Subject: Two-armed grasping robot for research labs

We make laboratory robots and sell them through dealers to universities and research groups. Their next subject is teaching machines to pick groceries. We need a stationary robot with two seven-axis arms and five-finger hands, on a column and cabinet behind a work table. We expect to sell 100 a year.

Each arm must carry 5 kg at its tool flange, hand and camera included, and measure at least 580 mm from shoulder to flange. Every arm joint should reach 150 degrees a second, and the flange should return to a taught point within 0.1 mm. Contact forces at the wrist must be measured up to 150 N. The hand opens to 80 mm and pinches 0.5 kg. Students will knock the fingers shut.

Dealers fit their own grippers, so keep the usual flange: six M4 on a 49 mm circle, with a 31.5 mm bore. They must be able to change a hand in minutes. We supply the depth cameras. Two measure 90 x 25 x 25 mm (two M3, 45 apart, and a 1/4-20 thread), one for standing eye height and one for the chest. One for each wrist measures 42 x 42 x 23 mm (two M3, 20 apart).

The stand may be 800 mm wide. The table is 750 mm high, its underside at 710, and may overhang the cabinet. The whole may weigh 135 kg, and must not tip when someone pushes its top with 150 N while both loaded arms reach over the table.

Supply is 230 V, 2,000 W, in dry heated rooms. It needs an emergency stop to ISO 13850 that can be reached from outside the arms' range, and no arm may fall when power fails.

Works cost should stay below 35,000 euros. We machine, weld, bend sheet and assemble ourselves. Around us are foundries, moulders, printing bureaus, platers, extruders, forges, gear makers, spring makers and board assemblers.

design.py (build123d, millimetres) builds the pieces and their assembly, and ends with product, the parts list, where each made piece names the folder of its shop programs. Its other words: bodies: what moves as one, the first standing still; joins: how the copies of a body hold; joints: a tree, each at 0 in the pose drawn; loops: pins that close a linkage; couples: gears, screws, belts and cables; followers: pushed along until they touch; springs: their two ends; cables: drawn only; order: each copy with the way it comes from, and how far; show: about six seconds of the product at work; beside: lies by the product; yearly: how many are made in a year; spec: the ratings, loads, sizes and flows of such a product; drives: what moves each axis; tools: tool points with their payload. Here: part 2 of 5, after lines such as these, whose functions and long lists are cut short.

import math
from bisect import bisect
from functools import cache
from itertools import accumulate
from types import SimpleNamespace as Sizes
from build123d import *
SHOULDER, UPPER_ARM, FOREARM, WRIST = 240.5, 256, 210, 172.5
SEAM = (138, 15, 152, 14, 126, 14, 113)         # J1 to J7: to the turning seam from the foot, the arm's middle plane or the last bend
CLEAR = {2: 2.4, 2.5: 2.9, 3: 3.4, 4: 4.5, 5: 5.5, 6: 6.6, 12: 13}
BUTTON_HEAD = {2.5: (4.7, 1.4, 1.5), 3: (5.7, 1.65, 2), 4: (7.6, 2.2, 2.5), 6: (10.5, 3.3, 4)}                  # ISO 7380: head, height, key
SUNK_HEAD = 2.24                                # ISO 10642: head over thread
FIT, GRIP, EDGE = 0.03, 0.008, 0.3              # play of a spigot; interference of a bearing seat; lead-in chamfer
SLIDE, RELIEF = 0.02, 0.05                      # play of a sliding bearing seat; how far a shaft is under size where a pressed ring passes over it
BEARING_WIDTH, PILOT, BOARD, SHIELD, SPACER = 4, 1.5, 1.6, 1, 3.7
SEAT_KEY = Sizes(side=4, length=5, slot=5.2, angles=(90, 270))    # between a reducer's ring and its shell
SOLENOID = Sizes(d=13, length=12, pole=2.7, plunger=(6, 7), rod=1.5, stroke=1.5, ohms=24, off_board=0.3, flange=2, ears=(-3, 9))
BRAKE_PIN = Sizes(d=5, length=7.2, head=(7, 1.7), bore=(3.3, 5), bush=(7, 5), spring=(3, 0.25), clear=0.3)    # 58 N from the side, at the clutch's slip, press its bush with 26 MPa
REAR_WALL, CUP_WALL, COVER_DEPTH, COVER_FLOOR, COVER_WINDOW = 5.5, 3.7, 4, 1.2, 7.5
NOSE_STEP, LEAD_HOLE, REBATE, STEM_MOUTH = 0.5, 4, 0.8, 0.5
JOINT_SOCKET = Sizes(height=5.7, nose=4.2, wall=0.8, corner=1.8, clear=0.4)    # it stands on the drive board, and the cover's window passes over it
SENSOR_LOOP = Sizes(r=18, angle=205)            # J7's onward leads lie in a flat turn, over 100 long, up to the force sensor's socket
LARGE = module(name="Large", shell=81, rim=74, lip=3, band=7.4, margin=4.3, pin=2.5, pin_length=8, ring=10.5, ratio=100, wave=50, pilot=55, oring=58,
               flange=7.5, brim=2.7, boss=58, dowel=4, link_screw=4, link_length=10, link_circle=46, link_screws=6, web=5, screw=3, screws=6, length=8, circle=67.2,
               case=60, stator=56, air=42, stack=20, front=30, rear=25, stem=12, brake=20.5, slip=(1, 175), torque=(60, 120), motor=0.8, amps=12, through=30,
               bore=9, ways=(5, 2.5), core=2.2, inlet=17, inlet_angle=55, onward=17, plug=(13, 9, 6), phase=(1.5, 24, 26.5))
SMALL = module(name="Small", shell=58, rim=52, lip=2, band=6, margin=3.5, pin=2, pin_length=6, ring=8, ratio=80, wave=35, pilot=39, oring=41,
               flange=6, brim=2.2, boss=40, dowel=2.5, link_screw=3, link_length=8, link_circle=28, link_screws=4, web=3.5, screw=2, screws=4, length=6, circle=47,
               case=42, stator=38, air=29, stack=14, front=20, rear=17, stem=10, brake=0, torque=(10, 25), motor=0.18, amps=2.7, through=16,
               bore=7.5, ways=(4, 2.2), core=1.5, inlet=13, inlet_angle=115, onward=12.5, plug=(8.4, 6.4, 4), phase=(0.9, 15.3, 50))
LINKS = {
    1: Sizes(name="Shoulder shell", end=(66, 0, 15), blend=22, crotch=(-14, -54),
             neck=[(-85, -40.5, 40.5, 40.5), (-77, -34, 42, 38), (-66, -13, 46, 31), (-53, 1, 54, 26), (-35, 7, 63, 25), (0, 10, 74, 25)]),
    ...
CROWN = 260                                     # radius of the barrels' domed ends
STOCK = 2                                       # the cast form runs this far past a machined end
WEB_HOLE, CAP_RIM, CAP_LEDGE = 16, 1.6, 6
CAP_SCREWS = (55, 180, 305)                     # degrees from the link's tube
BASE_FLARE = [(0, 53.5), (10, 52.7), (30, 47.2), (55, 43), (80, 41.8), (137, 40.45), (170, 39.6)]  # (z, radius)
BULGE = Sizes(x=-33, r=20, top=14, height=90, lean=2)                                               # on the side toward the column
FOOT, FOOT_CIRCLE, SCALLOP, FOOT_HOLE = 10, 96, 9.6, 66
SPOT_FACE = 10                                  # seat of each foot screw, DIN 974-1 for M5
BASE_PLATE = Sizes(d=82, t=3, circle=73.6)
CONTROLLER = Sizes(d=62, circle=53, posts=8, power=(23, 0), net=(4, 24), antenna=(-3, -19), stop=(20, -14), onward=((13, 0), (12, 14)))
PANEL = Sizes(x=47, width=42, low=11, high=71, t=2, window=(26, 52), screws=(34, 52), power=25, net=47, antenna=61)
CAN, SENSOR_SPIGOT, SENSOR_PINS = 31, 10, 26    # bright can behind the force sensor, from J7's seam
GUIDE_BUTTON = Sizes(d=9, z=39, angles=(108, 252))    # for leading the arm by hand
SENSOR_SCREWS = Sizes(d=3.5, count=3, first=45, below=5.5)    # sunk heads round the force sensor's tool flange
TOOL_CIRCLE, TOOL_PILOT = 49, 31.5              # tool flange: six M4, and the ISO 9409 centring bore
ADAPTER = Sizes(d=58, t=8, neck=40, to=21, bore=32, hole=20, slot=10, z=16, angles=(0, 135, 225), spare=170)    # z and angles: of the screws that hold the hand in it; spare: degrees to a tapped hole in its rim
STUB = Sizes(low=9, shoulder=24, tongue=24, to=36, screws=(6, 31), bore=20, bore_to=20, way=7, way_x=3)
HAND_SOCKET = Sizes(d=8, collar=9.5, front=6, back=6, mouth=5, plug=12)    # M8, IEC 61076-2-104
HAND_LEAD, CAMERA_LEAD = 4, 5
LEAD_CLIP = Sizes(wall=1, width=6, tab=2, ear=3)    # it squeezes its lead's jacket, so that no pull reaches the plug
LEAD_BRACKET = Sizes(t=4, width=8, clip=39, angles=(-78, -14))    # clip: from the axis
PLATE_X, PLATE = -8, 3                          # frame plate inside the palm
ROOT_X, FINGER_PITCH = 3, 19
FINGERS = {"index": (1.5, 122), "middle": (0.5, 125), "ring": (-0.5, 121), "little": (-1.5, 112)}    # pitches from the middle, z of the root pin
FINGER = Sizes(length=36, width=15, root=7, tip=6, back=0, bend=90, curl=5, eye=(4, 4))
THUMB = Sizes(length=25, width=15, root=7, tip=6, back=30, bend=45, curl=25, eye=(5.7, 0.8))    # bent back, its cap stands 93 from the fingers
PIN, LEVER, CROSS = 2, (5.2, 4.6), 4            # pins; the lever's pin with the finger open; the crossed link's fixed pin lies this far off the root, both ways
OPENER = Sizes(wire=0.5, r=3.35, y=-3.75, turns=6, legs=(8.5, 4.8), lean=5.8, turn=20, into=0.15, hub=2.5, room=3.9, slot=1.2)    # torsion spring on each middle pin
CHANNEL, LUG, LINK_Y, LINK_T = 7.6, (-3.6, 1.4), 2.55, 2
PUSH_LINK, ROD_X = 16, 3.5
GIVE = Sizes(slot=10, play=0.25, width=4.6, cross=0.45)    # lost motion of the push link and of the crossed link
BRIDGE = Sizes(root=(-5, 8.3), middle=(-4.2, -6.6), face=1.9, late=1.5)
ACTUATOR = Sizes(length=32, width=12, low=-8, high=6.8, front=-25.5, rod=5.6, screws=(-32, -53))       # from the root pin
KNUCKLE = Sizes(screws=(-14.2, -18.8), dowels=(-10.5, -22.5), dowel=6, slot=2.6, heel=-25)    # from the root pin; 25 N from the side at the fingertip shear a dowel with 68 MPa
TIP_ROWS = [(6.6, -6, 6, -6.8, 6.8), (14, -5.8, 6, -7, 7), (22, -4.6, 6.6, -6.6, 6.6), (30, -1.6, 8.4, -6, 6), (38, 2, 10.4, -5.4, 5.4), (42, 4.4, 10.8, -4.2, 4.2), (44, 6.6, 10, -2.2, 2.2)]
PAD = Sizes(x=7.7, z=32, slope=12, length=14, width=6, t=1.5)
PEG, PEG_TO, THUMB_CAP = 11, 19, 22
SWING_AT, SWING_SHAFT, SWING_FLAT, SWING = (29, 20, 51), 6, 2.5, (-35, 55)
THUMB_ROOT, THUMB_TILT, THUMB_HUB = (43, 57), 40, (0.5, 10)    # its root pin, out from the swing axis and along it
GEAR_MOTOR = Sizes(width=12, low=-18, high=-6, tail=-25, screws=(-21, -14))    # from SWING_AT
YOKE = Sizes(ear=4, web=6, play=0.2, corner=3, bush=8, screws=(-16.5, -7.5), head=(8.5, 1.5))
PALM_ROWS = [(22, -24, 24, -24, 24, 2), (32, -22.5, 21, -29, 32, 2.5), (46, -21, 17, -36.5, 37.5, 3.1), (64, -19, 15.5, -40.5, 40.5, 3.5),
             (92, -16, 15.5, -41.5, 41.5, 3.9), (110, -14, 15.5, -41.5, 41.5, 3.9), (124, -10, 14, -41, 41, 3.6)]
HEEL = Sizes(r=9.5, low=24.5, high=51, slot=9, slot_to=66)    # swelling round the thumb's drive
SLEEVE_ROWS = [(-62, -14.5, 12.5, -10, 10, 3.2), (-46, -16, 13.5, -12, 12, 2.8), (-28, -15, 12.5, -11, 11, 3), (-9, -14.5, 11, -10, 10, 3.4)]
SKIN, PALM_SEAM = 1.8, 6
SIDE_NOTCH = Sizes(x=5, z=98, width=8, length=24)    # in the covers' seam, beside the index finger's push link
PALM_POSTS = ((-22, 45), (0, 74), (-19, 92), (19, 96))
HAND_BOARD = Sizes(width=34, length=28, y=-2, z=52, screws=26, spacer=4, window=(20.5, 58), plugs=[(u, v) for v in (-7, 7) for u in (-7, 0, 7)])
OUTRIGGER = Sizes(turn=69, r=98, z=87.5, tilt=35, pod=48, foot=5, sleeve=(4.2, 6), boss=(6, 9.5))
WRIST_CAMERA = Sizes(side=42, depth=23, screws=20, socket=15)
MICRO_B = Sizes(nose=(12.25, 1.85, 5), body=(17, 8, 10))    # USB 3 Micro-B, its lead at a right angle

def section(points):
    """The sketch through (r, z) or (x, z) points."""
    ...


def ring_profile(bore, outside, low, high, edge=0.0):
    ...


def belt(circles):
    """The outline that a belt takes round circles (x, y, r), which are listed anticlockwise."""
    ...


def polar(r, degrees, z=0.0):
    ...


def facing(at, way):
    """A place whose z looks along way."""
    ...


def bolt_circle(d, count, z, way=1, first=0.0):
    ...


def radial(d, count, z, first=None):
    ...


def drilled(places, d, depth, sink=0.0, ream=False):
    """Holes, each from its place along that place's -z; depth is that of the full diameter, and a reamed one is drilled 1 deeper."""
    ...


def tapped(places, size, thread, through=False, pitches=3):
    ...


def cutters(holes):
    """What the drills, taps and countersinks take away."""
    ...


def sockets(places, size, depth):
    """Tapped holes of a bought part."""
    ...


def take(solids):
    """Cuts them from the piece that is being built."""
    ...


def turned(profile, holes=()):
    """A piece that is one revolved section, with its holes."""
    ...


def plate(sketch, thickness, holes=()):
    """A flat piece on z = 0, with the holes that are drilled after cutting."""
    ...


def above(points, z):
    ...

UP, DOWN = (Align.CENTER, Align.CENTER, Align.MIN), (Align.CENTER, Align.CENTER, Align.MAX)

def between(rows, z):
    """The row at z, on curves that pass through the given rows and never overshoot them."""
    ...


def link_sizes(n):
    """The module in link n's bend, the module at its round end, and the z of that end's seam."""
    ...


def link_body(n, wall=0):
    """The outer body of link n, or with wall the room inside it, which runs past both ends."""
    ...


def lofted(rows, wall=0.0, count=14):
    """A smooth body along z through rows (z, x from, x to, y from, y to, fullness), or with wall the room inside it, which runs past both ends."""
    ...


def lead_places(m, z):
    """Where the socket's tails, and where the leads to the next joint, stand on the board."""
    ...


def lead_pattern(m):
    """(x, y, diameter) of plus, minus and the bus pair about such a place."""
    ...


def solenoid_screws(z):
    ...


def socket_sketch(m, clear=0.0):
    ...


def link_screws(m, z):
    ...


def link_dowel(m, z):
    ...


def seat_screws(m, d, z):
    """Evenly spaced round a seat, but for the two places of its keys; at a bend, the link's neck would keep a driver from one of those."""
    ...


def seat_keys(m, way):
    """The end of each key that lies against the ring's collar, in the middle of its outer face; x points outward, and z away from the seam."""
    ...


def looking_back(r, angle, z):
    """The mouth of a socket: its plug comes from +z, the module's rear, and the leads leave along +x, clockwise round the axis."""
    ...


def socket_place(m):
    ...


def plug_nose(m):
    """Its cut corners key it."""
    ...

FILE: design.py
def make_joint_socket(m):
    """It is soldered to the bare drive board, while both faces of that lie open."""
    outline, foot = socket_sketch(m), socket_place(m).inverse() * lead_places(m, m.board_z - BOARD)[0]
    with BuildPart() as socket:
        extrude(outline, -JOINT_SOCKET.height)
        take(plug_nose(m))
        with Locations([foot * Pos(x, y) for x, y, _ in lead_pattern(m)[:2]]):
            Cylinder(m.core / 2 - 0.1, BOARD + 0.8, align=UP)
    return socket.part


def make_joint_plug(m):
    """Angled, so that its leads lie flat."""
    outline = socket_sketch(m)
    with BuildPart() as plug:
        extrude(outline, m.plug[2])
        add(plug_nose(m))
    return plug.part


def make_lead_bush(m):
    """It grips the onward leads, so that no move of the joint reaches their solder."""
    r = COVER_WINDOW / 2
    with BuildPart() as bush:
        revolve(section([(0, 0), (r + 0.1, 0), (r + 0.1, COVER_FLOOR), (r + 0.4, COVER_FLOOR), (r + 0.4, COVER_FLOOR + 1.8), (0, COVER_FLOOR + 1.8)]), Axis.Z)
        for x, y, d in lead_pattern(m):
            with Locations((x, y)):
                Hole(d / 2)
    return bush.part


SOLENOID_FRONT = COVER_FLOOR + COVER_DEPTH - SOLENOID.off_board    # from the cover's outer face, on which its flange lies
SOLENOID_HOLES = (solenoid_screws(0), 2, SOLENOID.flange)
BRAKE_SPRING = BEARING_WIDTH + SPACER - BRAKE_PIN.clear - BRAKE_PIN.length + BRAKE_PIN.bore[1]    # from the shield to the floor of the pin's bore


def make_solenoid():
    s, pole = SOLENOID, SOLENOID_FRONT - SOLENOID.pole
    way, bore, stop = s.rod / 2 + FIT, s.plunger[0] / 2 + FIT, pole - s.plunger[1] - s.stroke
    with BuildPart() as case:
        extrude(belt([(0, 0, s.d / 2 + 0.5), (*s.ears, 2.2), (s.ears[0], -s.ears[1], 2.2)]), s.flange, dir=(0, 0, -1))
        revolve(section([(0, SOLENOID_FRONT), (s.d / 2, SOLENOID_FRONT, EDGE), (s.d / 2, SOLENOID_FRONT - s.length, 0.8), (0, SOLENOID_FRONT - s.length)]), Axis.Z)
        revolve(section([(0, SOLENOID_FRONT), (way, SOLENOID_FRONT), (way, pole), (bore, pole), (bore, stop), (0, stop)]), Axis.Z, mode=Mode.SUBTRACT)
        take(sockets(*SOLENOID_HOLES))
    return case.part


def make_brake_plunger():
    """Drawn under power. Its rod passes board and reader and only pushes on the pin, so that no side load reaches it; one length serves both modules."""
    (d, length), rod, pole, tip = SOLENOID.plunger, SOLENOID.rod / 2, SOLENOID_FRONT - SOLENOID.pole, LARGE.disc_z + BRAKE_PIN.clear - LARGE.end
    return turned([(0, tip), (rod, tip, 0.2), (rod, pole), (d / 2, pole), (d / 2, pole - length), (0, pole - length)])


def brake_pin_profile(stock=0.0):
    p, r = BRAKE_PIN, (BRAKE_PIN.d - FIT) / 2 + stock
    floor = p.length - p.bore[1]
    return [(0, 0), (p.head[0] / 2, 0, 0.15), (p.head[0] / 2, p.head[1]), (r, p.head[1]), (r, p.length, EDGE), (p.bore[0] / 2, p.length), (p.bore[0] / 2, floor), (0, floor)]


def make_brake_pin():
    """z = 0 is the face of its head. It runs dry in a bush in the rear housing, and holds its spring."""
    return turned(brake_pin_profile())


def make_brake_spring():
    outer, wire = BRAKE_PIN.spring
    return turned(ring_profile(outer - 2 * wire, outer, 0, BRAKE_SPRING))


def make_brake_bush():
    return turned(ring_profile(BRAKE_PIN.d, BRAKE_PIN.bush[0] + SLIDE, 0, BRAKE_PIN.bush[1], 0.2))


# ================================================================== shells
def pin_places(m, z):
    """The radial screws, flush in the band's rebate."""
    return seat_screws(m, m.shell - 2 * REBATE - 0.2, z)


def pin_holes(m, z, at=Pos()):
    return drilled([at * p * Pos(0, 0, 0.1) for p in pin_places(m, z)], CLEAR[m.pin], m.wall - 1, sink=SUNK_HEAD * m.pin + 0.2)


def seat_cut(m, way):
    """What is machined off a shell's end on the fixed (-1) or turning (1) side of a module: face, band rebate and bore."""
    rebate, beyond, depth = m.shell / 2 - REBATE, m.shell / 2 + 4, m.seat[way > 0]
    points = [(0, -2), (beyond, -2), (beyond, m.lip + m.band), (rebate, m.lip + m.band), (rebate, m.lip), (m.rim / 2, m.lip, 0.4), (m.rim / 2, depth), (0, depth)]
    return Solid.revolve(section([(p[0], way * p[1], *p[2:]) for p in points]), 360, Axis.Z)


def key_slots(m, way, at=Pos()):
    """Through the wall of a shell's end, under its band."""
    width = SEAT_KEY.side + FIT
    return [at * p * Solid.make_box(SEAT_KEY.side + 1, width, SEAT_KEY.slot + 1, Plane((-SEAT_KEY.side, -width / 2, -1))) for p in seat_keys(m, way)]


def seat_stock(m, way):
    """The metal that is cast round a seat, to be bored."""
    return Solid.revolve(section(ring_profile(m.rim - 2 * STOCK, m.shell + 10, -way * 2, way * (m.seat[way > 0] - 0.5))), 360, Axis.Z)


def bend_place(n):
    """Where the module of link n's bend lies."""
    return Pos(0, -SEAM[n if n % 2 else n - 1], 0) * Rot(90, 0, 0)


def cap_seat(n):
    """The floor of the recess for link n's cap."""
    link = LINKS[n]
    return Pos(0, link.end[0], 0) * Rot(90 + link.end[1], 0, 0) * Pos(0, 0, -link.cap ** 2 / (8 * CROWN) - CAP_RIM)


def cap_screws(n, z=0.0):
    return [Pos(polar(LINKS[n].cap / 2 - 3.2, 90 + a, z)) for a in CAP_SCREWS]


def link_holes(n):
    bend, roll, seam = link_sizes(n)
    if n % 2:
        return pin_holes(roll, seam + roll.pin_z) + pin_holes(bend, -bend.pin_z, bend_place(n))
    return (pin_holes(roll, seam - roll.pin_z) + tapped([cap_seat(n) * p for p in cap_screws(n)], 2, 3.7 if n == 2 else 4.7)
            + drilled([bend_place(n) * p * Rot(180, 0, 0) for p in link_screws(bend, bend.top)], CLEAR[bend.link_screw], bend.web)
            + drilled([bend_place(n) * link_dowel(bend, bend.top) * Rot(180, 0, 0)], bend.dowel, bend.web, ream=True))


@cache
def link_room(n):
    """The hollow of link n. A capped link keeps metal for the cup round the output flange, its web, and the bosses of the cap's screws."""
    bend, roll, seam = link_sizes(n)
    with BuildPart() as room:
        add(link_body(n, bend.wall))
        take(Pos(0, 0, seam) * seat_stock(roll, 1 if n % 2 else -1))
        if n % 2:
            take(bend_place(n) * seat_stock(bend, -1))
        else:
            cup, step, web = bend.shell / 2 + LINKS[n].gap + 3, LINKS[n].gap + 1.5, bend.top + bend.web + 1
            take(bend_place(n) * Solid.revolve(section([(0, -60), (cup, -60), (cup, step), (bend.rim / 2 + 3.5, step + 3), (bend.rim / 2 + 3.5, web, 2), (0, web)]), 360, Axis.Z))
            take([cap_seat(n) * p * Solid.make_cylinder(3.6, 24, Plane((0, 0, -18))) for p in cap_screws(n)])
    return room.part


def make_link_shell(n):
    """Odd links hold a bend's module in their barrel; even links are screwed to its output under a cap, and hold the next roll's module."""
    bend, roll, seam = link_sizes(n)
    with BuildPart() as shell:
        add(link_body(n))
        take(link_room(n))
        take(Pos(0, 0, seam) * seat_cut(roll, 1 if n % 2 else -1))
        take(key_slots(roll, 1 if n % 2 else -1, Pos(0, 0, seam)))
        if n % 2:
            take(bend_place(n) * seat_cut(bend, -1))
            take(key_slots(bend, -1, bend_place(n)))
        else:
            clear, mouth, opening, web = bend.shell / 2 + LINKS[n].gap, bend.lip + 0.2, LINKS[n].cap / 2 - CAP_LEDGE, bend.top + bend.web
            add(bend_place(n) * Solid.revolve(section([(0, -60), (clear, -60), (clear, mouth), (bend.rim / 2, mouth, 0.4), (bend.rim / 2, bend.top), (WEB_HOLE / 2, bend.top),
                                                       (WEB_HOLE / 2, web), (opening, web), (opening, 60), (0, 60)]), 360, Axis.Z), mode=Mode.SUBTRACT)
            with Locations(cap_seat(n)):
                Cylinder(LINKS[n].cap / 2 + 0.2, 10, align=UP, mode=Mode.SUBTRACT)
        take(cutters(link_holes(n)))
    return shell.part


def make_cap(n):
    r = LINKS[n].cap / 2
    top = CAP_RIM + r ** 2 / (2 * CROWN) + 1.2
    with BuildPart() as cap:
        with BuildSketch(Plane.XZ):
            with BuildLine():
                Polyline((0, top), (0, 1.8), (r - CAP_LEDGE - 1.8, 1.8), (r - CAP_LEDGE, 0), (r, 0), (r, CAP_RIM))
                TangentArc((0, top), (r, CAP_RIM), tangent=(1, 0))
            make_face()
        revolve(axis=Axis.Z)
        with Locations(cap_screws(n)):
            Cylinder(CLEAR[2] / 2, 10, mode=Mode.SUBTRACT)
        with Locations(cap_screws(n, 1)):
            Cylinder(2.2, 5, align=UP, mode=Mode.SUBTRACT)
    return cap.part


# ------------------------------------------------------------------ arm base
PANEL_PLACE = Location(Plane((PANEL.x, 0, (PANEL.low + PANEL.high) / 2), x_dir=(0, 1, 0), z_dir=(1, 0, 0)))
PANEL_PORTS = {name: Pos(0, z - PANEL_PLACE.position.Z, 0) for name, z in (("power", PANEL.power), ("net", PANEL.net), ("antenna", PANEL.antenna))}


def panel_screws(z):
    return [Pos(x * PANEL.screws[0] / 2, y * PANEL.screws[1] / 2, z) for x in (-1, 1) for y in (-1, 1)]


def foot_screws(z):
    return bolt_circle(FOOT_CIRCLE, 4, z, first=45)


def base_plate_screws(z):
    return bolt_circle(BASE_PLATE.circle, 3, z, -1, first=60)


def base_flare(wall=0.0):
    """The round body of the base with its bulge, or with wall the room in it."""
    low, high, r, top = FOOT * bool(wall), SEAM[0] - LARGE.lip + STOCK + bool(wall), BULGE.r - wall, BULGE.top - wall
    side = [(between(BASE_FLARE, z)[0] - wall, z) for z in (low + (high - low) * k / 14 for k in range(15))]
    with BuildPart() as body:
        with BuildSketch(Plane.XZ):
            with BuildLine():
                Spline(side)
                Polyline(side[0], (0, low), (0, high), side[-1])
            make_face()
        revolve(axis=Axis.Z)
        with BuildSketch(Plane.XZ, mode=Mode.PRIVATE) as bulge:
            with BuildLine():
                Polyline((0, BULGE.height + top), (0, -2), (r, -2), (top, BULGE.height))
                RadiusArc((top, BULGE.height), (0, BULGE.height + top), -top)
            make_face()
        add(Pos(BULGE.x, 0, 0) * Rot(0, BULGE.lean, 0) * Solid.revolve(bulge.sketch.face(), 360, Axis.Z))
        split(bisect_by=Plane.XY.offset(low))
    return body.part


@cache
def base_body():
    """The outside as cast: flared, with the panel's boss and a scallop over each foot screw."""
    with BuildPart() as body:
        add(base_flare())
        with BuildSketch():
            with Locations((PANEL.x - 9, 0)):
                RectangleRounded(24, PANEL.width + 7, 3)
        extrude(amount=PANEL.high + 2, taper=1.1)
        with Locations(foot_screws(FOOT + STOCK)):
            Cone(SCALLOP / 2, SCALLOP / 2 + 1.3, 70, align=UP, mode=Mode.SUBTRACT)
    return body.part


@cache
def base_room():
    with BuildPart() as room:
        add(base_flare(LARGE.wall))
        split(bisect_by=Plane.YZ.offset(PANEL.x - 3), keep=Keep.BOTTOM)
        with Locations(PANEL_PLACE * Pos(0, 0.5, -5)):
            Box(PANEL.window[0] + 2, PANEL.window[1] - 7, 16, align=DOWN)
        with Locations(foot_screws(0)):
            Cone(SCALLOP / 2 + 4.5, SCALLOP / 2 + 2.5, 85, align=UP, mode=Mode.SUBTRACT)
        Cylinder(FOOT_HOLE / 2, 2 * FOOT + 4)
        take(Pos(0, 0, SEAM[0]) * seat_stock(LARGE, -1))
    return room.part


def base_holes():
    return (drilled(bolt_circle(FOOT_CIRCLE, 4, 0, -1, first=45), CLEAR[5], FOOT) + tapped(base_plate_screws(BASE_PLATE.t + 0.2), 2.5, FOOT - BASE_PLATE.t - 0.2, through=True)
            + tapped([PANEL_PLACE * p for p in panel_screws(0)], 2.5, 4.8) + pin_holes(LARGE, SEAM[0] - LARGE.pin_z))


def make_base_shell():
    with BuildPart() as base:
        add(base_body())
        take(base_room())
        take(Pos(0, 0, SEAM[0]) * seat_cut(LARGE, -1))
        take(key_slots(LARGE, -1, Pos(0, 0, SEAM[0])))
        Cylinder(BASE_PLATE.d / 2 + 0.2, BASE_PLATE.t + 0.2, align=UP, mode=Mode.SUBTRACT)
        with Locations(foot_screws(FOOT)):
            Cylinder(SPOT_FACE / 2, SEAM[0], align=UP, mode=Mode.SUBTRACT)
        with Locations(PANEL_PLACE):
            Box(70, 90, 12, align=UP, mode=Mode.SUBTRACT)
        with BuildSketch(Plane(PANEL_PLACE)):
            RectangleRounded(*PANEL.window, 4.5)
        extrude(amount=-12, mode=Mode.SUBTRACT)
        take(cutters(base_holes()))
    return base.part


def base_plate_sketch():
    with BuildSketch() as disc:
        Circle(BASE_PLATE.d / 2)
    return disc.sketch


def controller_posts(z):
    return bolt_circle(CONTROLLER.circle, 3, z, first=60)


def base_plate_holes():
    return drilled(base_plate_screws(0), CLEAR[2.5], BASE_PLATE.t, sink=SUNK_HEAD * 2.5) + tapped(controller_posts(BASE_PLATE.t), 3, BASE_PLATE.t, through=True)


def make_base_plate():
    return plate(base_plate_sketch(), BASE_PLATE.t, base_plate_holes())


def make_standoff():
    with BuildPart() as post:
        with BuildSketch():
            RegularPolygon(2.75, 6, major_radius=False)
        extrude(amount=CONTROLLER.posts)
        Cylinder(1.5, BASE_PLATE.t, align=DOWN)
        take(sockets([Pos(0, 0, CONTROLLER.posts)], 3, 6))
    return post.part


def controller_sketch():
    with BuildSketch() as board:
        Circle(CONTROLLER.d / 2)
        with Locations(controller_posts(0)):
            Circle(1.6, mode=Mode.SUBTRACT)
    return board.sketch


def make_controller_board():
    return plate(controller_sketch(), BOARD)


def panel_sketch():
    with BuildSketch() as panel:
        RectangleRounded(PANEL.width, PANEL.high - PANEL.low, 3)
        for places, d in ((panel_screws(0), CLEAR[2.5]), ([PANEL_PORTS["power"]], 16.2), ([PANEL_PORTS["net"]], 12.2), ([PANEL_PORTS["antenna"]], 6.5)):
            with Locations(places):
                Circle(d / 2, mode=Mode.SUBTRACT)
    return panel.sketch


def make_connector_panel():
    return plate(panel_sketch(), PANEL.t)


def make_socket(d, collar, front, back, mouth):
    """A round panel socket: collar on z = 0, threaded body behind it, a mouth for the plug in front."""
    return turned([(0, -back), (d / 2, -back, 0.4), (d / 2, 0), (collar / 2, 0), (collar / 2, 2, 0.4), (d / 2, 2), (d / 2, front, 0.4), (mouth / 2, front), (mouth / 2, 2), (0, 2)])


def make_socket_nut(d, flats):
    with BuildPart() as nut:
        with BuildSketch():
            RegularPolygon(flats / 2, 6, major_radius=False)
            Circle(d / 2, mode=Mode.SUBTRACT)
        extrude(amount=-2.5)
    return nut.part


def make_plug(mouth, front, d, length):
    return turned([(0, 2), (mouth / 2, 2, 0.4), (mouth / 2, front), (d / 2, front), (d / 2, front + 0.4 * length, 0.5), (0.42 * d, front + 0.4 * length), (0.42 * d, front + length, 1.5), (0, front + length)])


def make_antenna():
    """A folding rod antenna on an SMA socket."""
    with BuildPart() as antenna:
        revolve(section([(0, 2), (2, 2), (2, 7), (4, 7), (4, 26), (0, 26)]), Axis.Z)
        with Locations((0, 0, 26)):
            Sphere(4.4)
        with Locations(Pos(0, 0, 26) * Rot(-96, 0, 0)):
            Cone(3.4, 4, 52, align=UP)
    return antenna.part


# ------------------------------------------------------------------ force sensor
def can_profile():
    m, r, rebate = SMALL, SMALL.shell / 2, SMALL.shell / 2 - REBATE
    return [(m.rim / 2, m.lip, 0.4), (rebate, m.lip), (rebate, m.lip + m.band), (r, m.lip + m.band), (r, SENSOR_PINS - m.band / 2), (rebate, SENSOR_PINS - m.band / 2),
            (rebate, SENSOR_PINS + m.band / 2), (r, SENSOR_PINS + m.band / 2), (r, CAN, EDGE), (m.rim / 2, CAN, 0.4)]


def can_holes():
    return pin_holes(SMALL, SMALL.pin_z) + pin_holes(SMALL, SENSOR_PINS)


def make_sensor_can():
    with BuildPart() as can:
        add(turned(can_profile(), can_holes()))
        take(key_slots(SMALL, 1))
    return can.part


def tool_screws(z):
    return bolt_circle(TOOL_CIRCLE, 6, z, first=30)


SENSOR_HOLES = [(seat_screws(SMALL, SMALL.rim - FIT, SENSOR_PINS), SMALL.pin, 4.6), (tool_screws(WRIST - SEAM[6]), 4, 9)]
SENSOR_SOCKET = looking_back(SENSOR_LOOP.r, SENSOR_LOOP.angle, CAN - SENSOR_SPIGOT)


def make_force_sensor():
    """With the tool flange, a gap between its gauged halves, two buttons, and the sockets for the tool's lead and for that from J7."""
    r, face = SMALL.shell / 2, WRIST - SEAM[6]
    with BuildPart() as sensor:
        revolve(section([(0, CAN - SENSOR_SPIGOT), ((SMALL.rim - FIT) / 2, CAN - SENSOR_SPIGOT, 0.5), ((SMALL.rim - FIT) / 2, CAN), (r, CAN, EDGE), (r, face - 12), (r - 2, face - 12),
                         (r - 2, face - 11), (r, face - 11), (r, face, 0.5), (TOOL_PILOT / 2, face, EDGE), (TOOL_PILOT / 2, face - 4), (0, face - 4)]), Axis.Z)
        with Locations(facing((-r + 1, 0, CAN + 9), (-1, 0, 0))):
            Cylinder(4, 11, align=UP)
        with Locations([facing(polar(r, a, GUIDE_BUTTON.z), polar(1, a)) for a in GUIDE_BUTTON.angles]):
            Cylinder(GUIDE_BUTTON.d / 2 + 1, 3, mode=Mode.SUBTRACT)
            Cylinder(GUIDE_BUTTON.d / 2, 2, align=DOWN)
        with Locations(radial(SMALL.shell, SENSOR_SCREWS.count, face - SENSOR_SCREWS.below, SENSOR_SCREWS.first)):
            CounterBoreHole(0.8, SENSOR_SCREWS.d / 2, 0.5, 1.5)
        take(SENSOR_SOCKET * plug_nose(SMALL))
        for holes in SENSOR_HOLES:
            take(sockets(*holes))
    return sensor.part


# ================================================================== hand: a finger's pieces lie in xz about their first pin, and bend toward +x
def side_view(face, y0, y1):
    """A sketch drawn as (x, z), from y0 to y1."""
    return Solid.extrude(Plane.XZ.offset(-y0) * face, (0, y1 - y0, 0))


def across(points, y):
    return [facing((x, y, z), (0, 1, 0)) for x, z in points]


def segment_pins(f):
    """Root, lever and middle joint."""
    return [(0, 0), bent(LEVER, f.back), (0, f.length)]


def segment_body(f):
    with BuildPart() as body:
        add(side_view(belt([(0, 0, f.root), (*segment_pins(f)[1], 3.1), (0, f.length, f.tip)]), -f.width / 2, f.width / 2))
        fillet([e for e in body.edges() if abs(e.center().Y) > f.width / 2 - 0.1], 2.9)
    return body.part


def segment_channel(f):
    """Open toward the palm, and right through at both joints; a bridge stays along the back."""
    low, high = BRIDGE.root, (BRIDGE.middle[0], f.length + BRIDGE.middle[1])
    return side_view(Face(Wire.make_polygon([(12, -10), (12, f.length + 10), (-10, f.length + 10), (-10, high[1]), high, low, (-10, low[1]), (-10, -10)])), -CHANNEL / 2, CHANNEL / 2)


def stop_face(corner, degrees):
    """The inner and the outer edge of an end of the bridge, turned about its pin."""
    return [bent((corner[0] - out, corner[1]), degrees) for out in (0, BRIDGE.face)]


def segment_holes(f):
    return drilled(across(segment_pins(f), f.width / 2), PIN, f.width, ream=True)


def make_first_segment(f):
    with BuildPart() as segment:
        add(segment_body(f))
        take(segment_channel(f))
        take(cutters(segment_holes(f)))
    return segment.part


PAD_PLACE = Pos(PAD.x, 0, PAD.z) * Rot(0, 90 + PAD.slope, 0)


def tip_holes(f):
    return drilled(across([(0, 0)], LUG[1]), PIN + 0.05, LUG[1] - LUG[0], ream=True) + drilled(across([f.eye], LUG[1]), PIN, LUG[1] - LUG[0], ream=True)


def opener_room():
    """In the side of a tip's lug: a groove for the spring's coil, a slot for its short leg, and the sweep of its long one."""
    o = OPENER
    with BuildSketch() as room:
        Circle(o.room)
        Polygon((-8, 1.2), (-8, -8), (8, -8), (8, -2.6), (0, -2.6), (0, 1.2), align=None)
        with Locations(Rot(0, 0, -o.turn) * Pos(o.into - o.r - o.wire / 2, 0)):
            Rectangle(o.slot, o.legs[1] + 0.3, align=(Align.MIN, Align.MIN))
        Circle(o.hub, mode=Mode.SUBTRACT)
    return side_view(room.sketch.face(), o.y, o.y + (o.turns + 1) * o.wire + 0.1)


def tip_heel(f):
    """It meets the first segment's bridge when the finger is open; the spring's long leg passes beside it."""
    turn = -tip_curl(f, -f.back)
    with BuildSketch() as outline:
        Polygon((0, 0), bent((-5.5, 0), turn), *stop_face(BRIDGE.middle, turn)[::-1], align=None)
        Circle(OPENER.room + 0.1, mode=Mode.SUBTRACT)
    return side_view(outline.sketch.face(), OPENER.y + OPENER.wire + 0.35, LUG[1])

def tip_body(f):
    room, stop = opener_room(), tip_heel(f)
    with BuildPart() as tip:
        add(side_view(belt([(0, 0, 5.6), (f.eye[0] - 0.3, f.eye[1], 2.5), (0, 8, 3.4)]), *LUG))
        take(room)
        add(stop)
        if f is THUMB:
            revolve(section([(0, 6.6), (6.8, 6.6, 0.6), (6.8, 9), (PEG / 2, 11), (PEG / 2, PEG_TO, 2), (0, PEG_TO)]), Axis.Z)
        else:
            add(lofted(TIP_ROWS))
            with Locations(PAD_PLACE):
                Box(30, 20, 6, align=UP, mode=Mode.SUBTRACT)
    return tip.part


def make_tip_segment(f):
    with BuildPart() as tip:
        add(tip_body(f))
        take(cutters(tip_holes(f)))
    return tip.part


def opener_legs(f):
    """About the tip's pin: where each leg leaves the coil, with z along it."""
    o = OPENER
    return (Rot(0, o.lean - tip_curl(f, f.curl), 0) * Pos(-o.r, o.y + o.wire / 2, 0) * Rot(180, 0, 0), Rot(0, o.turn, 0) * Pos(-o.r, o.y + (o.turns + 0.5) * o.wire, 0))


def make_opening_spring(f):
    """It opens the finger with 11 N mm or more, against 7.8 of its weight, and keeps both links taut."""
    o = OPENER
    with BuildPart() as spring:
        with BuildSketch(Plane.XZ.offset(-o.y)):
            Circle(o.r + o.wire / 2)
            Circle(o.r - o.wire / 2, mode=Mode.SUBTRACT)
        extrude(amount=-(o.turns + 1) * o.wire)
        for place, length in zip(opener_legs(f), o.legs):
            with Locations(place):
                Cylinder(o.wire / 2 - 0.01, length, align=UP)
    return spring.part


def pad_sketch():
    with BuildSketch() as pad:
        SlotOverall(PAD.length, PAD.width)
    return pad.sketch


def make_grip_pad():
    return plate(pad_sketch(), PAD.t)


def make_thumb_cap():
    r = THUMB_CAP / 2
    with BuildPart() as cap:
        with BuildSketch(Plane.XZ):
            with BuildLine():
                Polyline((0, PEG_TO + r), (0, PEG_TO), (PEG / 2, PEG_TO), (PEG / 2, 11), (r - 3, 11), (r, 16), (r, PEG_TO))
                RadiusArc((r, PEG_TO), (0, PEG_TO + r), -r)
            make_face()
        revolve(axis=Axis.Z)
    return cap.part


def cross_length(f):
    return math.hypot(f.eye[0] + CROSS, f.length + f.eye[1] - CROSS)


def crossed_link_sketch(f):
    with BuildSketch() as link:
        Rectangle(cross_length(f), 2.7, align=(Align.MIN, Align.CENTER))
        Circle(2.05)
        with Locations((cross_length(f) - GIVE.cross / 2, 0)):
            Circle(GIVE.width / 2)
    return link.sketch


def link_eye(x=0.0, give=0.0):
    """Its pin bears at x when the link pulls, and is free by give the other way."""
    return drilled([Pos(x - give / 2, 0, LINK_T)], PIN + 0.05 + give, LINK_T, ream=True)


def crossed_link_eyes(f):
    return link_eye() + link_eye(cross_length(f), GIVE.cross)


def make_crossed_link(f):
    """It pulls the tip round, and goes slack when the finger lies on its back stops"""
    return plate(crossed_link_sketch(f), LINK_T, crossed_link_eyes(f))


def push_link_sketch():
    with BuildSketch() as link:
        with Locations((PUSH_LINK / 2, 0)):
            SlotCenterToCenter(PUSH_LINK, GIVE.width)
        with Locations((PUSH_LINK - GIVE.slot / 2, 0)):
            SlotOverall(GIVE.slot + PIN + 0.05, PIN + GIVE.play, mode=Mode.SUBTRACT)
    return link.sketch


def make_push_link():
    """The rod pulls at the end of its slot, and runs 0.2 past open. A finger that is pushed shut slides it into the rod's fork, against the spring alone"""
    return plate(push_link_sketch(), LINK_T, link_eye())


def knuckle_sketch(f):
    with BuildSketch() as knuckle:
        add(belt([(0, 0, 4.3), (-CROSS, CROSS, 2.3), (-5, -6, 2)]))
        Polygon((ACTUATOR.low, KNUCKLE.heel), (0.2, KNUCKLE.heel), (0.2, 0), *stop_face(BRIDGE.root, -f.back - BRIDGE.late), (ACTUATOR.low, -3), align=None)
    return knuckle.sketch


def knuckle_foot(stations):
    """Places on the face that it stands on; x runs along that face."""
    return [Location(Plane((ACTUATOR.low, z, (LUG[1] - LUG[0]) / 2), x_dir=(0, 1, 0), z_dir=(-1, 0, 0))) for z in stations]


DOWEL_HOLE, DOWEL_SLOT = knuckle_foot(KNUCKLE.dowels)
DOWEL_DEPTH = KNUCKLE.dowel - PLATE + 0.3


def knuckle_holes():
    t = LUG[1] - LUG[0]
    return (drilled([Pos(0, 0, t)], PIN + 0.05, t, ream=True) + drilled([Pos(-CROSS, CROSS, t)], PIN, t, ream=True)
            + tapped(knuckle_foot(KNUCKLE.screws), 2, 3.8) + drilled([DOWEL_HOLE], PIN, DOWEL_DEPTH, ream=True))


def make_knuckle(f):
    """Carries the root pin and the crossed link's fixed pin; its horn is the first segment's back stop.
    It stands on two dowels: one in a hole places it, and one in a slot aims it, so that their distance needn't be exact."""
    blank = plate(knuckle_sketch(f), LUG[1] - LUG[0], knuckle_holes())
    with BuildPart() as knuckle:
        add(blank)
        with BuildSketch(Plane(DOWEL_SLOT)):
            SlotOverall(KNUCKLE.slot, PIN + SLIDE)
        extrude(amount=-DOWEL_DEPTH, mode=Mode.SUBTRACT)
    return knuckle.part


def bent(point, degrees):
    a = math.radians(degrees)
    return (point[0] * math.cos(a) + point[1] * math.sin(a), point[1] * math.cos(a) - point[0] * math.sin(a))


def rod_eye(curl):
    x, z = bent(LEVER, curl)
    return z - math.sqrt(PUSH_LINK ** 2 - (x - ROD_X) ** 2)


def tip_curl(f, curl):
    """How far the crossed link bends the tip when the first segment is bent by curl."""
    x, z = bent((-CROSS, CROSS), -curl)
    reach, arm = math.hypot(x, z - f.length), math.hypot(*f.eye)
    return math.degrees(math.atan2(x, z - f.length) - math.acos((reach ** 2 + arm ** 2 - cross_length(f) ** 2) / (2 * reach * arm))) % 360 - math.degrees(math.atan2(*f.eye))


ACTUATOR_HOLES = ([facing((ACTUATOR.low, 0, z), (-1, 0, 0)) for z in ACTUATOR.screws], 2, 3.8)


def make_actuator_case():
    """Motor below, lead screw above, gear pair and the socket of its lead at the rear"""
    with BuildPart() as case:
        with BuildSketch(Plane.XY.offset(ACTUATOR.front)):
            with Locations(((ACTUATOR.low + ACTUATOR.high) / 2, 0)):
                RectangleRounded(ACTUATOR.high - ACTUATOR.low, ACTUATOR.width, 3.5)
        extrude(amount=-ACTUATOR.length)
        with BuildSketch(Plane.XY.offset(ACTUATOR.front)):
            with Locations((ROD_X, 0)):
                RectangleRounded(4.1, ACTUATOR.rod + 0.1, 0.8)
        extrude(amount=-(20 + 2 - rod_eye(FINGER.bend) + ACTUATOR.front + 2), mode=Mode.SUBTRACT)
        with Locations((ROD_X, 0, ACTUATOR.front - ACTUATOR.length)):
            Box(1.8, 6.2, 2, mode=Mode.SUBTRACT)
        take(sockets(*ACTUATOR_HOLES))
    return case.part


def make_actuator_rod():
    """About the pin of its fork, which is deep enough for the push link's lost motion."""
    with BuildPart() as rod:
        with BuildSketch(Plane.XY.offset(2.2)):
            RectangleRounded(4, ACTUATOR.rod, 0.8)
        extrude(amount=-22.2)
        Box(6, LINK_T + 0.2, 2 * GIVE.slot + GIVE.width + 0.6, mode=Mode.SUBTRACT)
        Cylinder(PIN / 2, 8, rotation=(90, 0, 0), mode=Mode.SUBTRACT)
    return rod.part


def finger_screws(y, z):
    """(y, z) of the screws of a finger's actuator and knuckle, from the middle of its actuator and its root pin."""
    return [(y, z + k) for k in ACTUATOR.screws], under_knuckle(y, z, KNUCKLE.screws)


def under_knuckle(y, z, stations, hand=1):
    return [(y + hand * (sum(LUG) / 2 - LINK_Y), z + k) for k in stations]


# The board's sockets look at the back cover, and lie open until that goes on.
HAND_BOARD_PLACE = Location(Plane((PLATE_X - HAND_BOARD.spacer - BOARD, HAND_BOARD.y, HAND_BOARD.z), x_dir=(0, 1, 0), z_dir=(1, 0, 0)))


def hand_board_screws():
    return [(HAND_BOARD.y + k * HAND_BOARD.screws / 2, HAND_BOARD.z - k * 6) for k in (-1, 1)]


def frame_sketch():
    """Drawn as (y, z); its lower edge stands on the wrist stub's shoulder, and all leads pass its window with their plugs on."""
    tops = [(k * FINGER_PITCH + side * 6.5, z - 8) for k, z in FINGERS.values() for side in (1, -1)]
    with BuildSketch() as frame:
        Polygon((-14, STUB.shoulder), (18, STUB.shoulder), (25, 32), (26, 44), (33, 58), (33, 84), (tops[0][0], 94), *tops, (tops[-1][0], 84), (-32.5, 76), (-32.5, 56), (-26, 42), align=None)
        fillet(frame.vertices(), 0.45)
        with Locations([(side * STUB.screws[0], STUB.screws[1]) for side in (-1, 1)], [(SWING_AT[1], SWING_AT[2] + z) for z in YOKE.screws]):
            Circle(CLEAR[3] / 2, mode=Mode.SUBTRACT)
        with Locations(PALM_POSTS):
            Circle(2.5 / 2, mode=Mode.SUBTRACT)
        with Locations(HAND_BOARD.window):
            SlotOverall(14, 7, rotation=90, mode=Mode.SUBTRACT)
    return frame.sketch


def frame_holes():
    """Turned over, the frame serves the left hand, so each knuckle has its holes on both sides of the actuator's line."""
    spots, dowels = [], []
    for k, z in FINGERS.values():
        spots += finger_screws(k * FINGER_PITCH, z)[0]
        for hand in (1, -1):
            spots += under_knuckle(k * FINGER_PITCH, z, KNUCKLE.screws, hand)
            dowels += under_knuckle(k * FINGER_PITCH, z, KNUCKLE.dowels, hand)
    return (drilled(above(spots, PLATE), CLEAR[2], PLATE) + drilled(above(dowels, PLATE), PIN, PLATE, ream=True)
            + tapped(above(hand_board_screws(), PLATE), 2, PLATE, through=True))


def make_palm_frame():
    return plate(frame_sketch(), PLATE, frame_holes())


def hand_board_sketch():
    with BuildSketch() as board:
        RectangleRounded(HAND_BOARD.width, HAND_BOARD.length, 3)
        with Locations([(y - HAND_BOARD.y, z - HAND_BOARD.z) for y, z in hand_board_screws()], [(HAND_BOARD.y - y, z - HAND_BOARD.z) for y, z in hand_board_screws()]):
            Circle(1.1, mode=Mode.SUBTRACT)
    return board.sketch


def make_hand_board():
    return plate(hand_board_sketch(), BOARD)


def make_board_spacer():
    return turned(ring_profile(2.2, 4, 0, HAND_BOARD.spacer))


def adapter_profile():
    a, pilot = ADAPTER, (TOOL_PILOT - FIT) / 2
    return [(a.hole / 2, -3), (pilot, -3, EDGE), (pilot, 0), (a.d / 2, 0, EDGE), (a.d / 2, a.t, 0.5), (a.neck / 2, a.t), (a.neck / 2, a.to, EDGE), (a.bore / 2, a.to, 0.5),
            (a.bore / 2, a.t / 2), (a.hole / 2, a.t / 2)]


def wrist_screws(d):
    return [facing(polar(d / 2, a, ADAPTER.z), polar(1, a)) for a in ADAPTER.angles]


def adapter_holes():
    return (drilled(tool_screws(ADAPTER.t), CLEAR[4], ADAPTER.t) + drilled(wrist_screws(ADAPTER.neck), 4.2, (ADAPTER.neck - ADAPTER.bore) / 2 + 0.5)
            + tapped(radial(ADAPTER.d, 1, ADAPTER.t / 2, ADAPTER.spare), 3, 4))


def make_hand_adapter():
    """It stays on the tool flange. The whole hand goes into its collar, clocked by its socket in one of the slots, and three screws from the side hold it."""
    with BuildPart() as adapter:
        revolve(section(adapter_profile()), Axis.Z)
        with Locations((0, 0, ADAPTER.z - ADAPTER.slot / 2)):
            Box(ADAPTER.slot, ADAPTER.d, ADAPTER.to, align=UP, mode=Mode.SUBTRACT)
        take(cutters(adapter_holes()))
    return adapter.part


def clip_place(d, eye, along, off):
    """The seat of the screw of a clip whose lead passes eye, heading along; off points away from the seat."""
    r = d / 2 + LEAD_CLIP.wall
    return Location(Plane(eye, x_dir=Vector(along).cross(Vector(off)), z_dir=off)) * Pos(-r - LEAD_CLIP.ear, 0, -r)


def make_lead_clip(d):
    """Drawn shut on its lead."""
    c, r = LEAD_CLIP, d / 2 + LEAD_CLIP.wall
    with BuildPart() as clip:
        with BuildSketch(Plane.XZ):
            Polygon((-c.ear, 0), (r + c.ear, 0), (r + c.ear, c.tab), (-c.ear, c.tab), align=None)
            with Locations((r + c.ear, r)):
                Circle(r)
                Circle(d / 2, mode=Mode.SUBTRACT)
        extrude(amount=c.width / 2, both=True)
        Hole(CLEAR[2] / 2)
    return clip.part


HAND_CLIP = clip_place(HAND_LEAD, (0, -LEAD_BRACKET.clip, ADAPTER.z), (0, 1, 0), (-1, 0, 0))


def lead_bracket_sketch():
    b, beside = LEAD_BRACKET, tool_screws(0)[4].position
    with BuildSketch() as bracket:
        Polygon((0, 0), *(polar(ADAPTER.d, a) for a in b.angles), align=None)
        Circle(ADAPTER.d / 2, mode=Mode.INTERSECT)
        with Locations((HAND_CLIP.position.X, -TOOL_CIRCLE / 2)):
            Rectangle(b.width, b.clip + (LEAD_CLIP.width - TOOL_CIRCLE) / 2, align=(Align.MIN, Align.MAX))
        Circle(ADAPTER.neck / 2 + 0.1, mode=Mode.SUBTRACT)
        with Locations(beside):
            Circle(BUTTON_HEAD[4][0] / 2 + 2, mode=Mode.SUBTRACT)
        fillet(bracket.vertices(), 0.5)
    return bracket.sketch


def lead_bracket_holes():
    return drilled(tool_screws(LEAD_BRACKET.t)[5:], CLEAR[4], LEAD_BRACKET.t) + tapped([Pos(0, 0, -ADAPTER.t) * HAND_CLIP], 2, 4.6)


def make_lead_bracket():
    """It carries the clip behind the hand's plug. One of the flange's screws holds it, and the adapter's collar keeps it from turning; turned over, it serves the left hand."""
    return plate(lead_bracket_sketch(), LEAD_BRACKET.t, lead_bracket_holes())


def stub_profile():
    s, spigot, neck = STUB, (ADAPTER.bore - FIT) / 2, ADAPTER.neck / 2
    return [(s.bore / 2, s.low), (spigot, s.low, 0.5), (spigot, ADAPTER.to), (neck, ADAPTER.to, EDGE), (neck, s.shoulder, 0.5), (s.tongue / 2, s.shoulder),
            (s.tongue / 2, s.to, 0.5), (0, s.to), (0, s.bore_to + s.bore / 2 * math.tan(math.radians(20))), (s.bore / 2, s.bore_to)]


def frame_screws(x):
    return [facing((x, side * STUB.screws[0], STUB.screws[1]), (-1, 0, 0)) for side in (-1, 1)]


def stub_ports():
    """For the hand's socket on the little finger's side, and a blanking plug on the other."""
    return radial(ADAPTER.bore - FIT, 2, ADAPTER.z, first=-90)


def stub_holes():
    wall = (ADAPTER.bore - STUB.bore) / 2
    return (tapped(frame_screws(PLATE_X + PLATE), 3, 6) + tapped(wrist_screws(ADAPTER.bore - FIT), 4, wall, through=True) + tapped(stub_ports(), HAND_SOCKET.d, wall + 1, through=True)
            + drilled([Pos(STUB.way_x, 0, STUB.to)], STUB.way, STUB.to - STUB.bore_to))


def make_wrist_stub():
    with BuildPart() as stub:
        revolve(section(stub_profile()), Axis.Z)
        with Locations((PLATE_X + PLATE, 0, STUB.shoulder)):
            Box(20, 40, 20, align=(Align.MAX, Align.CENTER, Align.MIN), mode=Mode.SUBTRACT)
        take(cutters(stub_holes()))
    return stub.part


def make_blanking_plug():
    s = HAND_SOCKET
    with BuildPart() as plug:
        revolve(section([(0, -s.back), (s.d / 2, -s.back, 0.4), (s.d / 2, 0), (s.collar / 2, 0), (s.collar / 2, 2, 0.4), (0, 2)]), Axis.Z)
        with Locations((0, 0, 2)):
            Box(s.collar, 1.2, 2, mode=Mode.SUBTRACT)
    return plug.part


GEAR_MOTOR_HOLES = (above([(x, 0) for x in GEAR_MOTOR.screws], GEAR_MOTOR.high), 2, 4.6)
YOKE_BACK, YOKE_LOW, YOKE_HIGH = PLATE_X + PLATE - SWING_AT[0], GEAR_MOTOR.low - YOKE.play - YOKE.ear, GEAR_MOTOR.high + YOKE.ear


def swing_sketch(back):
    """Round about the swing axis, and straight from there back toward the palm."""
    with BuildSketch() as outline:
        Circle(GEAR_MOTOR.width / 2)
        Rectangle(-back, GEAR_MOTOR.width, align=(Align.MAX, Align.CENTER))
    return outline.sketch


def make_gear_motor_case():
    """The thumb's worm drive, about its hollow output"""
    g, hole, outline = GEAR_MOTOR, SWING_SHAFT / 2 + 0.3, swing_sketch(GEAR_MOTOR.tail)
    with BuildPart() as case:
        extrude(Pos(0, 0, g.low) * outline, g.high - g.low)
        revolve(section([(0, g.low), (hole, g.low), (hole, g.low + 2), (4.55, g.low + 2), (4.55, g.high - 2), (hole, g.high - 2), (hole, g.high), (0, g.high)]), Axis.Z, mode=Mode.SUBTRACT)
        take(sockets(*GEAR_MOTOR_HOLES))
    return case.part


def make_gear_motor_shaft():
    with BuildPart() as shaft:
        with BuildSketch(Plane.XY.offset(GEAR_MOTOR.low + 2.05)):
            Circle(4.5)
            Circle((SWING_SHAFT + FIT) / 2, mode=Mode.SUBTRACT)
            with Locations((0, SWING_FLAT + SLIDE)):
                Rectangle(4, 1, align=(Align.CENTER, Align.MIN))
        extrude(amount=GEAR_MOTOR.high - GEAR_MOTOR.low - 4.1)
    return shaft.part


def yoke_gap():
    """Between the ears, drawn as (x, z)."""
    with BuildSketch() as gap:
        with Locations((YOKE_BACK + YOKE.web, GEAR_MOTOR.high)):
            RectangleRounded(GEAR_MOTOR.width - YOKE_BACK, GEAR_MOTOR.high - GEAR_MOTOR.low + YOKE.play, YOKE.corner, align=(Align.MIN, Align.MAX))
    return gap.sketch.face()


def yoke_screws(x):
    return [facing((x, 0, z), (-1, 0, 0)) for z in YOKE.screws]


def yoke_holes():
    return (drilled([Pos(0, 0, YOKE_HIGH)], YOKE.bush, YOKE_HIGH - YOKE_LOW, ream=True) + drilled([Pos(0, 0, YOKE.ear) * p for p in GEAR_MOTOR_HOLES[0]], CLEAR[2], YOKE.ear)
            + tapped(yoke_screws(YOKE_BACK), 3, YOKE.web + 1, through=True))


def make_thumb_yoke():
    """Its two bushes carry the thumb's spindle, so that the worm drive between them feels torque only"""
    outline, gap = swing_sketch(YOKE_BACK), yoke_gap()
    with BuildPart() as yoke:
        extrude(Pos(0, 0, YOKE_LOW) * outline, YOKE_HIGH - YOKE_LOW)
        take(side_view(gap, -GEAR_MOTOR.width, GEAR_MOTOR.width))
        take(cutters(yoke_holes()))
    return yoke.part


def make_yoke_bush(length):
    return turned(ring_profile(SWING_SHAFT, YOKE.bush + SLIDE, 0, length, 0.2))


def spindle_profile():
    (head, height), r, under = YOKE.head, (SWING_SHAFT - FIT) / 2, YOKE_LOW - 0.1
    return [(0, under - height), (head / 2, under - height, EDGE), (head / 2, under), (r, under), (r, THUMB_HUB[1], EDGE), (0, THUMB_HUB[1])]


def make_thumb_spindle():
    """Its flat takes the worm drive and the carrier's set screws, and lies on the side of the bushes that the grip doesn't load"""
    with BuildPart() as spindle:
        revolve(section(spindle_profile()), Axis.Z)
        with Locations((0, SWING_FLAT, GEAR_MOTOR.low)):
            Box(SWING_SHAFT, 1, THUMB_HUB[1] - GEAR_MOTOR.low, align=(Align.CENTER, Align.MIN, Align.MIN), mode=Mode.SUBTRACT)
    return spindle.part


THUMB_PLACE = Pos(THUMB_ROOT[0], 0, THUMB_ROOT[1]) * Rot(0, THUMB_TILT, 0) * Rot(0, 0, 180)
CARRIER_Y, SLEEVE_SCREW = (-6.5, 5.5), (3, -23)


def carrier_outline():
    """(x, z) about the swing axis: a hub, and the slanted arm under the thumb's actuator and knuckle."""
    on = lambda x, z: ((p := (THUMB_PLACE * Pos(x, 0, z)).position).X, p.Z)
    (low, high), slope = THUMB_HUB, math.tan(math.radians(THUMB_TILT))
    end, corner = on(ACTUATOR.low - PLATE, -8), on(ACTUATOR.low, ACTUATOR.front - ACTUATOR.length - 1.7)
    return [(-6.5, low), (end[0] + (low - end[1]) * slope, low), end, on(ACTUATOR.low, -8), corner, (corner[0] - (high - corner[1]) / slope, high), (-6.5, high)]


def hub_screws():
    return [facing((0, -CARRIER_Y[0], sum(THUMB_HUB) / 2 + z), (0, 1, 0)) for z in (-2.2, 2.2)]


def on_carrier(spots):
    return [THUMB_PLACE * facing((ACTUATOR.low - PLATE, y, z), (-1, 0, 0)) for y, z in spots]


def carrier_holes():
    return (drilled([Pos(0, 0, THUMB_HUB[1])], SWING_SHAFT, THUMB_HUB[1] - THUMB_HUB[0], ream=True) + tapped(hub_screws(), 3, -CARRIER_Y[0] - SWING_SHAFT / 2, through=True)
            + drilled(on_carrier(sum(finger_screws(0, 0), [])), CLEAR[2], PLATE) + drilled(on_carrier(under_knuckle(0, 0, KNUCKLE.dowels)), PIN, PLATE, ream=True)
            + tapped(on_carrier([SLEEVE_SCREW]), 2, PLATE, through=True))


def make_thumb_carrier():
    with BuildPart() as carrier:
        add(side_view(Face(Wire.make_polygon(carrier_outline())), -CARRIER_Y[1], -CARRIER_Y[0]))
        take(cutters(carrier_holes()))
    return carrier.part


def make_set_screw():
    with BuildPart() as screw:
        revolve(section([(0, 0), (1.5, 0, 0.2), (1.5, -4, 0.35), (0, -4)]), Axis.Z)
        with BuildSketch():
            RegularPolygon(0.75, 6, major_radius=False)
        extrude(amount=-1.5, mode=Mode.SUBTRACT)
    return screw.part


def make_thumb_sleeve():
    """About the thumb's root pin; it slides on over the knuckle, and one screw holds it to the carrier."""
    back = ACTUATOR.low - PLATE
    with BuildPart() as sleeve:
        add(lofted(SLEEVE_ROWS))
        take(lofted(SLEEVE_ROWS, 1.3))
        with Locations(facing((back, *SLEEVE_SCREW), (-1, 0, 0))):
            Cylinder(2.3, PLATE, align=UP)
            Cylinder(CLEAR[2] / 2, 10, align=UP, mode=Mode.SUBTRACT)
        with Locations(facing((back - PLATE, *SLEEVE_SCREW), (-1, 0, 0))):
            Cylinder(2.1, 10, align=UP, mode=Mode.SUBTRACT)
    return sleeve.part


def palm_skin(y, z, way):
    """The x of the middle of the covers' wall, on the palm (1) or on the back (-1)."""
    x0, x1, y0, y1, full = between(PALM_ROWS, z)
    return (x0 + x1) / 2 + way * ((x1 - x0) / 2 * (1 - abs((2 * y - y0 - y1) / (y1 - y0)) ** full) ** (1 / full) - SKIN / 2)


def knuckle_line(back):
    """What is trimmed off the covers' far end: all beyond a line that follows the fingers' roots."""
    roots = [(k * FINGER_PITCH * 1.5, z - back - 2 * abs(k) * (abs(k) > 1)) if abs(k) > 1 else (k * FINGER_PITCH, z - back) for k, z in FINGERS.values()]
    line = [(50, roots[0][1] - 1), *roots, (-50, roots[-1][1] - 3)]
    return Solid.extrude(Plane.YZ.offset(-40) * Face(Wire([Edge.make_spline(line), *Wire.make_polygon([line[-1], (-50, 150), (50, 150), line[0]], close=False).edges()])), (80, 0, 0))


def post_places(x, way):
    return [facing((x, y, z), (way, 0, 0)) for y, z in PALM_POSTS]


def handed(part, side):
    return part if side == "right" else mirror(part, Plane.XZ)


def heel(r, low, high, edge):
    with BuildPart() as body:
        with BuildSketch(Plane.XY.offset(low)):
            with Locations((SWING_AT[0] / 2, SWING_AT[1])):
                SlotCenterToCenter(SWING_AT[0], 2 * r)
        extrude(amount=high - low)
        fillet(body.edges().group_by(Axis.Z)[0], edge)
    return body.part


@cache
def right_cover(back):
    """The shell on the back of the hand or on its palm, with the posts by which both clamp the frame plate."""
    posts = post_places(PLATE_X, -1) if back else post_places(PLATE_X + PLATE, 1)
    with BuildPart() as cover:
        add([lofted(PALM_ROWS)] + [heel(HEEL.r, HEEL.low, HEEL.high, 6)] * (not back), clean=False)
        take(lofted(PALM_ROWS, SKIN))
        if not back:
            take(heel(GEAR_MOTOR.width / 2 + 0.6, SWING_AT[2] + YOKE_LOW - YOKE.head[1] - 0.6, SWING_AT[2] + YOKE_HIGH + 0.4, 1))
        take(Solid.make_box(60, 120, 150, Plane((PALM_SEAM - 0.1 if back else PALM_SEAM - 59.9, -60, 0))))
        take(knuckle_line(8.5 if back else 14.5))
        with BuildSketch(Plane.XZ):
            with Locations((SIDE_NOTCH.x, SIDE_NOTCH.z + SIDE_NOTCH.length / 2)):
                SlotOverall(SIDE_NOTCH.length, SIDE_NOTCH.width, rotation=90)
        extrude(amount=-3 * FINGER_PITCH, clean=False, mode=Mode.SUBTRACT)
        add([p * Solid.make_cylinder(2.8 if back else 3.2, abs(palm_skin(y, z, -1 if back else 1) - p.position.X)) for p, (y, z) in zip(posts, PALM_POSTS)], clean=False)
        if back:
            take([p * Solid.make_cylinder(0.85, 5.4) for p in posts])
        else:
            take([p * Solid.revolve(section([(0, 0), (1.25, 0), (1.25, 1.6), (2.3, 1.6), (2.3, 40), (0, 40)]), 360, Axis.Z) for p in posts])
            with Locations((SWING_AT[0] + HEEL.slot / 2, SWING_AT[1], SWING_AT[2] + GEAR_MOTOR.high)):
                Box(SWING_AT[0], HEEL.slot, HEEL.slot_to - SWING_AT[2] - GEAR_MOTOR.high, align=(Align.MAX, Align.CENTER, Align.MIN), mode=Mode.SUBTRACT)
    return cover.part


def make_back_cover(side):
    return handed(right_cover(True), side)


def make_palm_cover(side):
    return handed(right_cover(False), side)


POD_PLACE = Rot(0, 0, OUTRIGGER.turn) * Pos(OUTRIGGER.r, 0, OUTRIGGER.z) * Rot(0, -OUTRIGGER.tilt, 0)
WRIST_CAMERA_HOLES = ([facing((0, y * WRIST_CAMERA.screws / 2, -WRIST_CAMERA.depth), (0, 0, -1)) for y in (-1, 1)], 3, 4)
WRIST_CAMERA_SOCKET = Pos(0, -WRIST_CAMERA.side / 2, -WRIST_CAMERA.socket) * Rot(90, 0, 0)
CAMERA_EYE = (0, -(OUTRIGGER.pod + CAMERA_LEAD) / 2 - LEAD_CLIP.wall, -WRIST_CAMERA.depth - 4)    # of the clip, in line behind the plug
CAMERA_CLIP = POD_PLACE * clip_place(CAMERA_LEAD, CAMERA_EYE, (0, 0, 1), (0, -1, 0))


def make_outrigger(side):
    """Two of the flange's screws clamp the steel sleeves in its foot; the pod holds the wrist camera, and has a window for its plug and a boss for its lead's clip."""
    o, back = OUTRIGGER, -WRIST_CAMERA.depth - 3
    with BuildPart() as outrigger:
        with BuildSketch(Plane(POD_PLACE * Pos(0, 0, back))):
            RectangleRounded(o.pod, o.pod, 3)
        extrude(amount=WRIST_CAMERA.depth)
        with BuildSketch(Plane(Rot(0, 0, o.turn) * Pos(ADAPTER.d / 2 + 1, 0, 1) * Rot(0, 90, 0))):
            RectangleRounded(24, 32, 2)
        with BuildSketch(Plane(POD_PLACE * Pos(1 - o.pod / 2, 0, back + 10.5) * Rot(0, 90, 0))):
            RectangleRounded(21, 42, 2)
        loft()
        revolve(Rot(0, 0, 18) * section(ring_profile(ADAPTER.neck + 0.6, ADAPTER.d + 9, ADAPTER.t, ADAPTER.t + o.foot)), Axis.Z, 84)
        with Locations(CAMERA_CLIP):
            Cylinder(o.boss[0] / 2, o.boss[1], align=DOWN)
            Hole(0.85, o.boss[1] - 1.5)
        with Locations(tool_screws(0)[:2]):
            Cylinder(o.sleeve[1] / 2, 30, mode=Mode.SUBTRACT)
        with BuildSketch(Plane(POD_PLACE)):
            RectangleRounded(WRIST_CAMERA.side + 0.6, WRIST_CAMERA.side + 0.6, 5)
        extrude(amount=-WRIST_CAMERA.depth, mode=Mode.SUBTRACT)
        with Locations([POD_PLACE * p for p in WRIST_CAMERA_HOLES[0]]):
            Cylinder(CLEAR[3] / 2, 8, mode=Mode.SUBTRACT)
        with Locations(POD_PLACE * WRIST_CAMERA_SOCKET):
            Box(MICRO_B.body[0] + 1.5, MICRO_B.body[1] + 1.5, 8, mode=Mode.SUBTRACT)
    return handed(outrigger.part, side)


def make_clamp_sleeve():
    return turned(ring_profile(*OUTRIGGER.sleeve, 0, OUTRIGGER.foot))


def make_usb_plug(usb):
    with BuildPart() as plug:
        with BuildSketch():
            RectangleRounded(*usb.body[:2], 2.5)
        extrude(amount=usb.body[2])
        fillet(plug.edges().group_by(Axis.Z)[-1], 1)
        Box(*usb.nose, align=DOWN)
    return plug.part


def make_wrist_camera():
    with BuildPart() as camera:
        with BuildSketch(Plane.XY.offset(-0.8)):
            RectangleRounded(WRIST_CAMERA.side, WRIST_CAMERA.side, 6)
        extrude(amount=0.8 - WRIST_CAMERA.depth)
        with Locations(WRIST_CAMERA_SOCKET):
            Box(*MICRO_B.nose, align=DOWN, mode=Mode.SUBTRACT)
        take(sockets(*WRIST_CAMERA_HOLES))
    return camera.part


def make_camera_glass(width, height, corner, lenses):
    with BuildPart() as glass:
        with BuildSketch():
            RectangleRounded(width, height, corner)
        extrude(amount=-0.8)
        with Locations([(x, 0) for x in lenses]):
            Cylinder(3.5, 0.6, mode=Mode.SUBTRACT)
    return glass.part
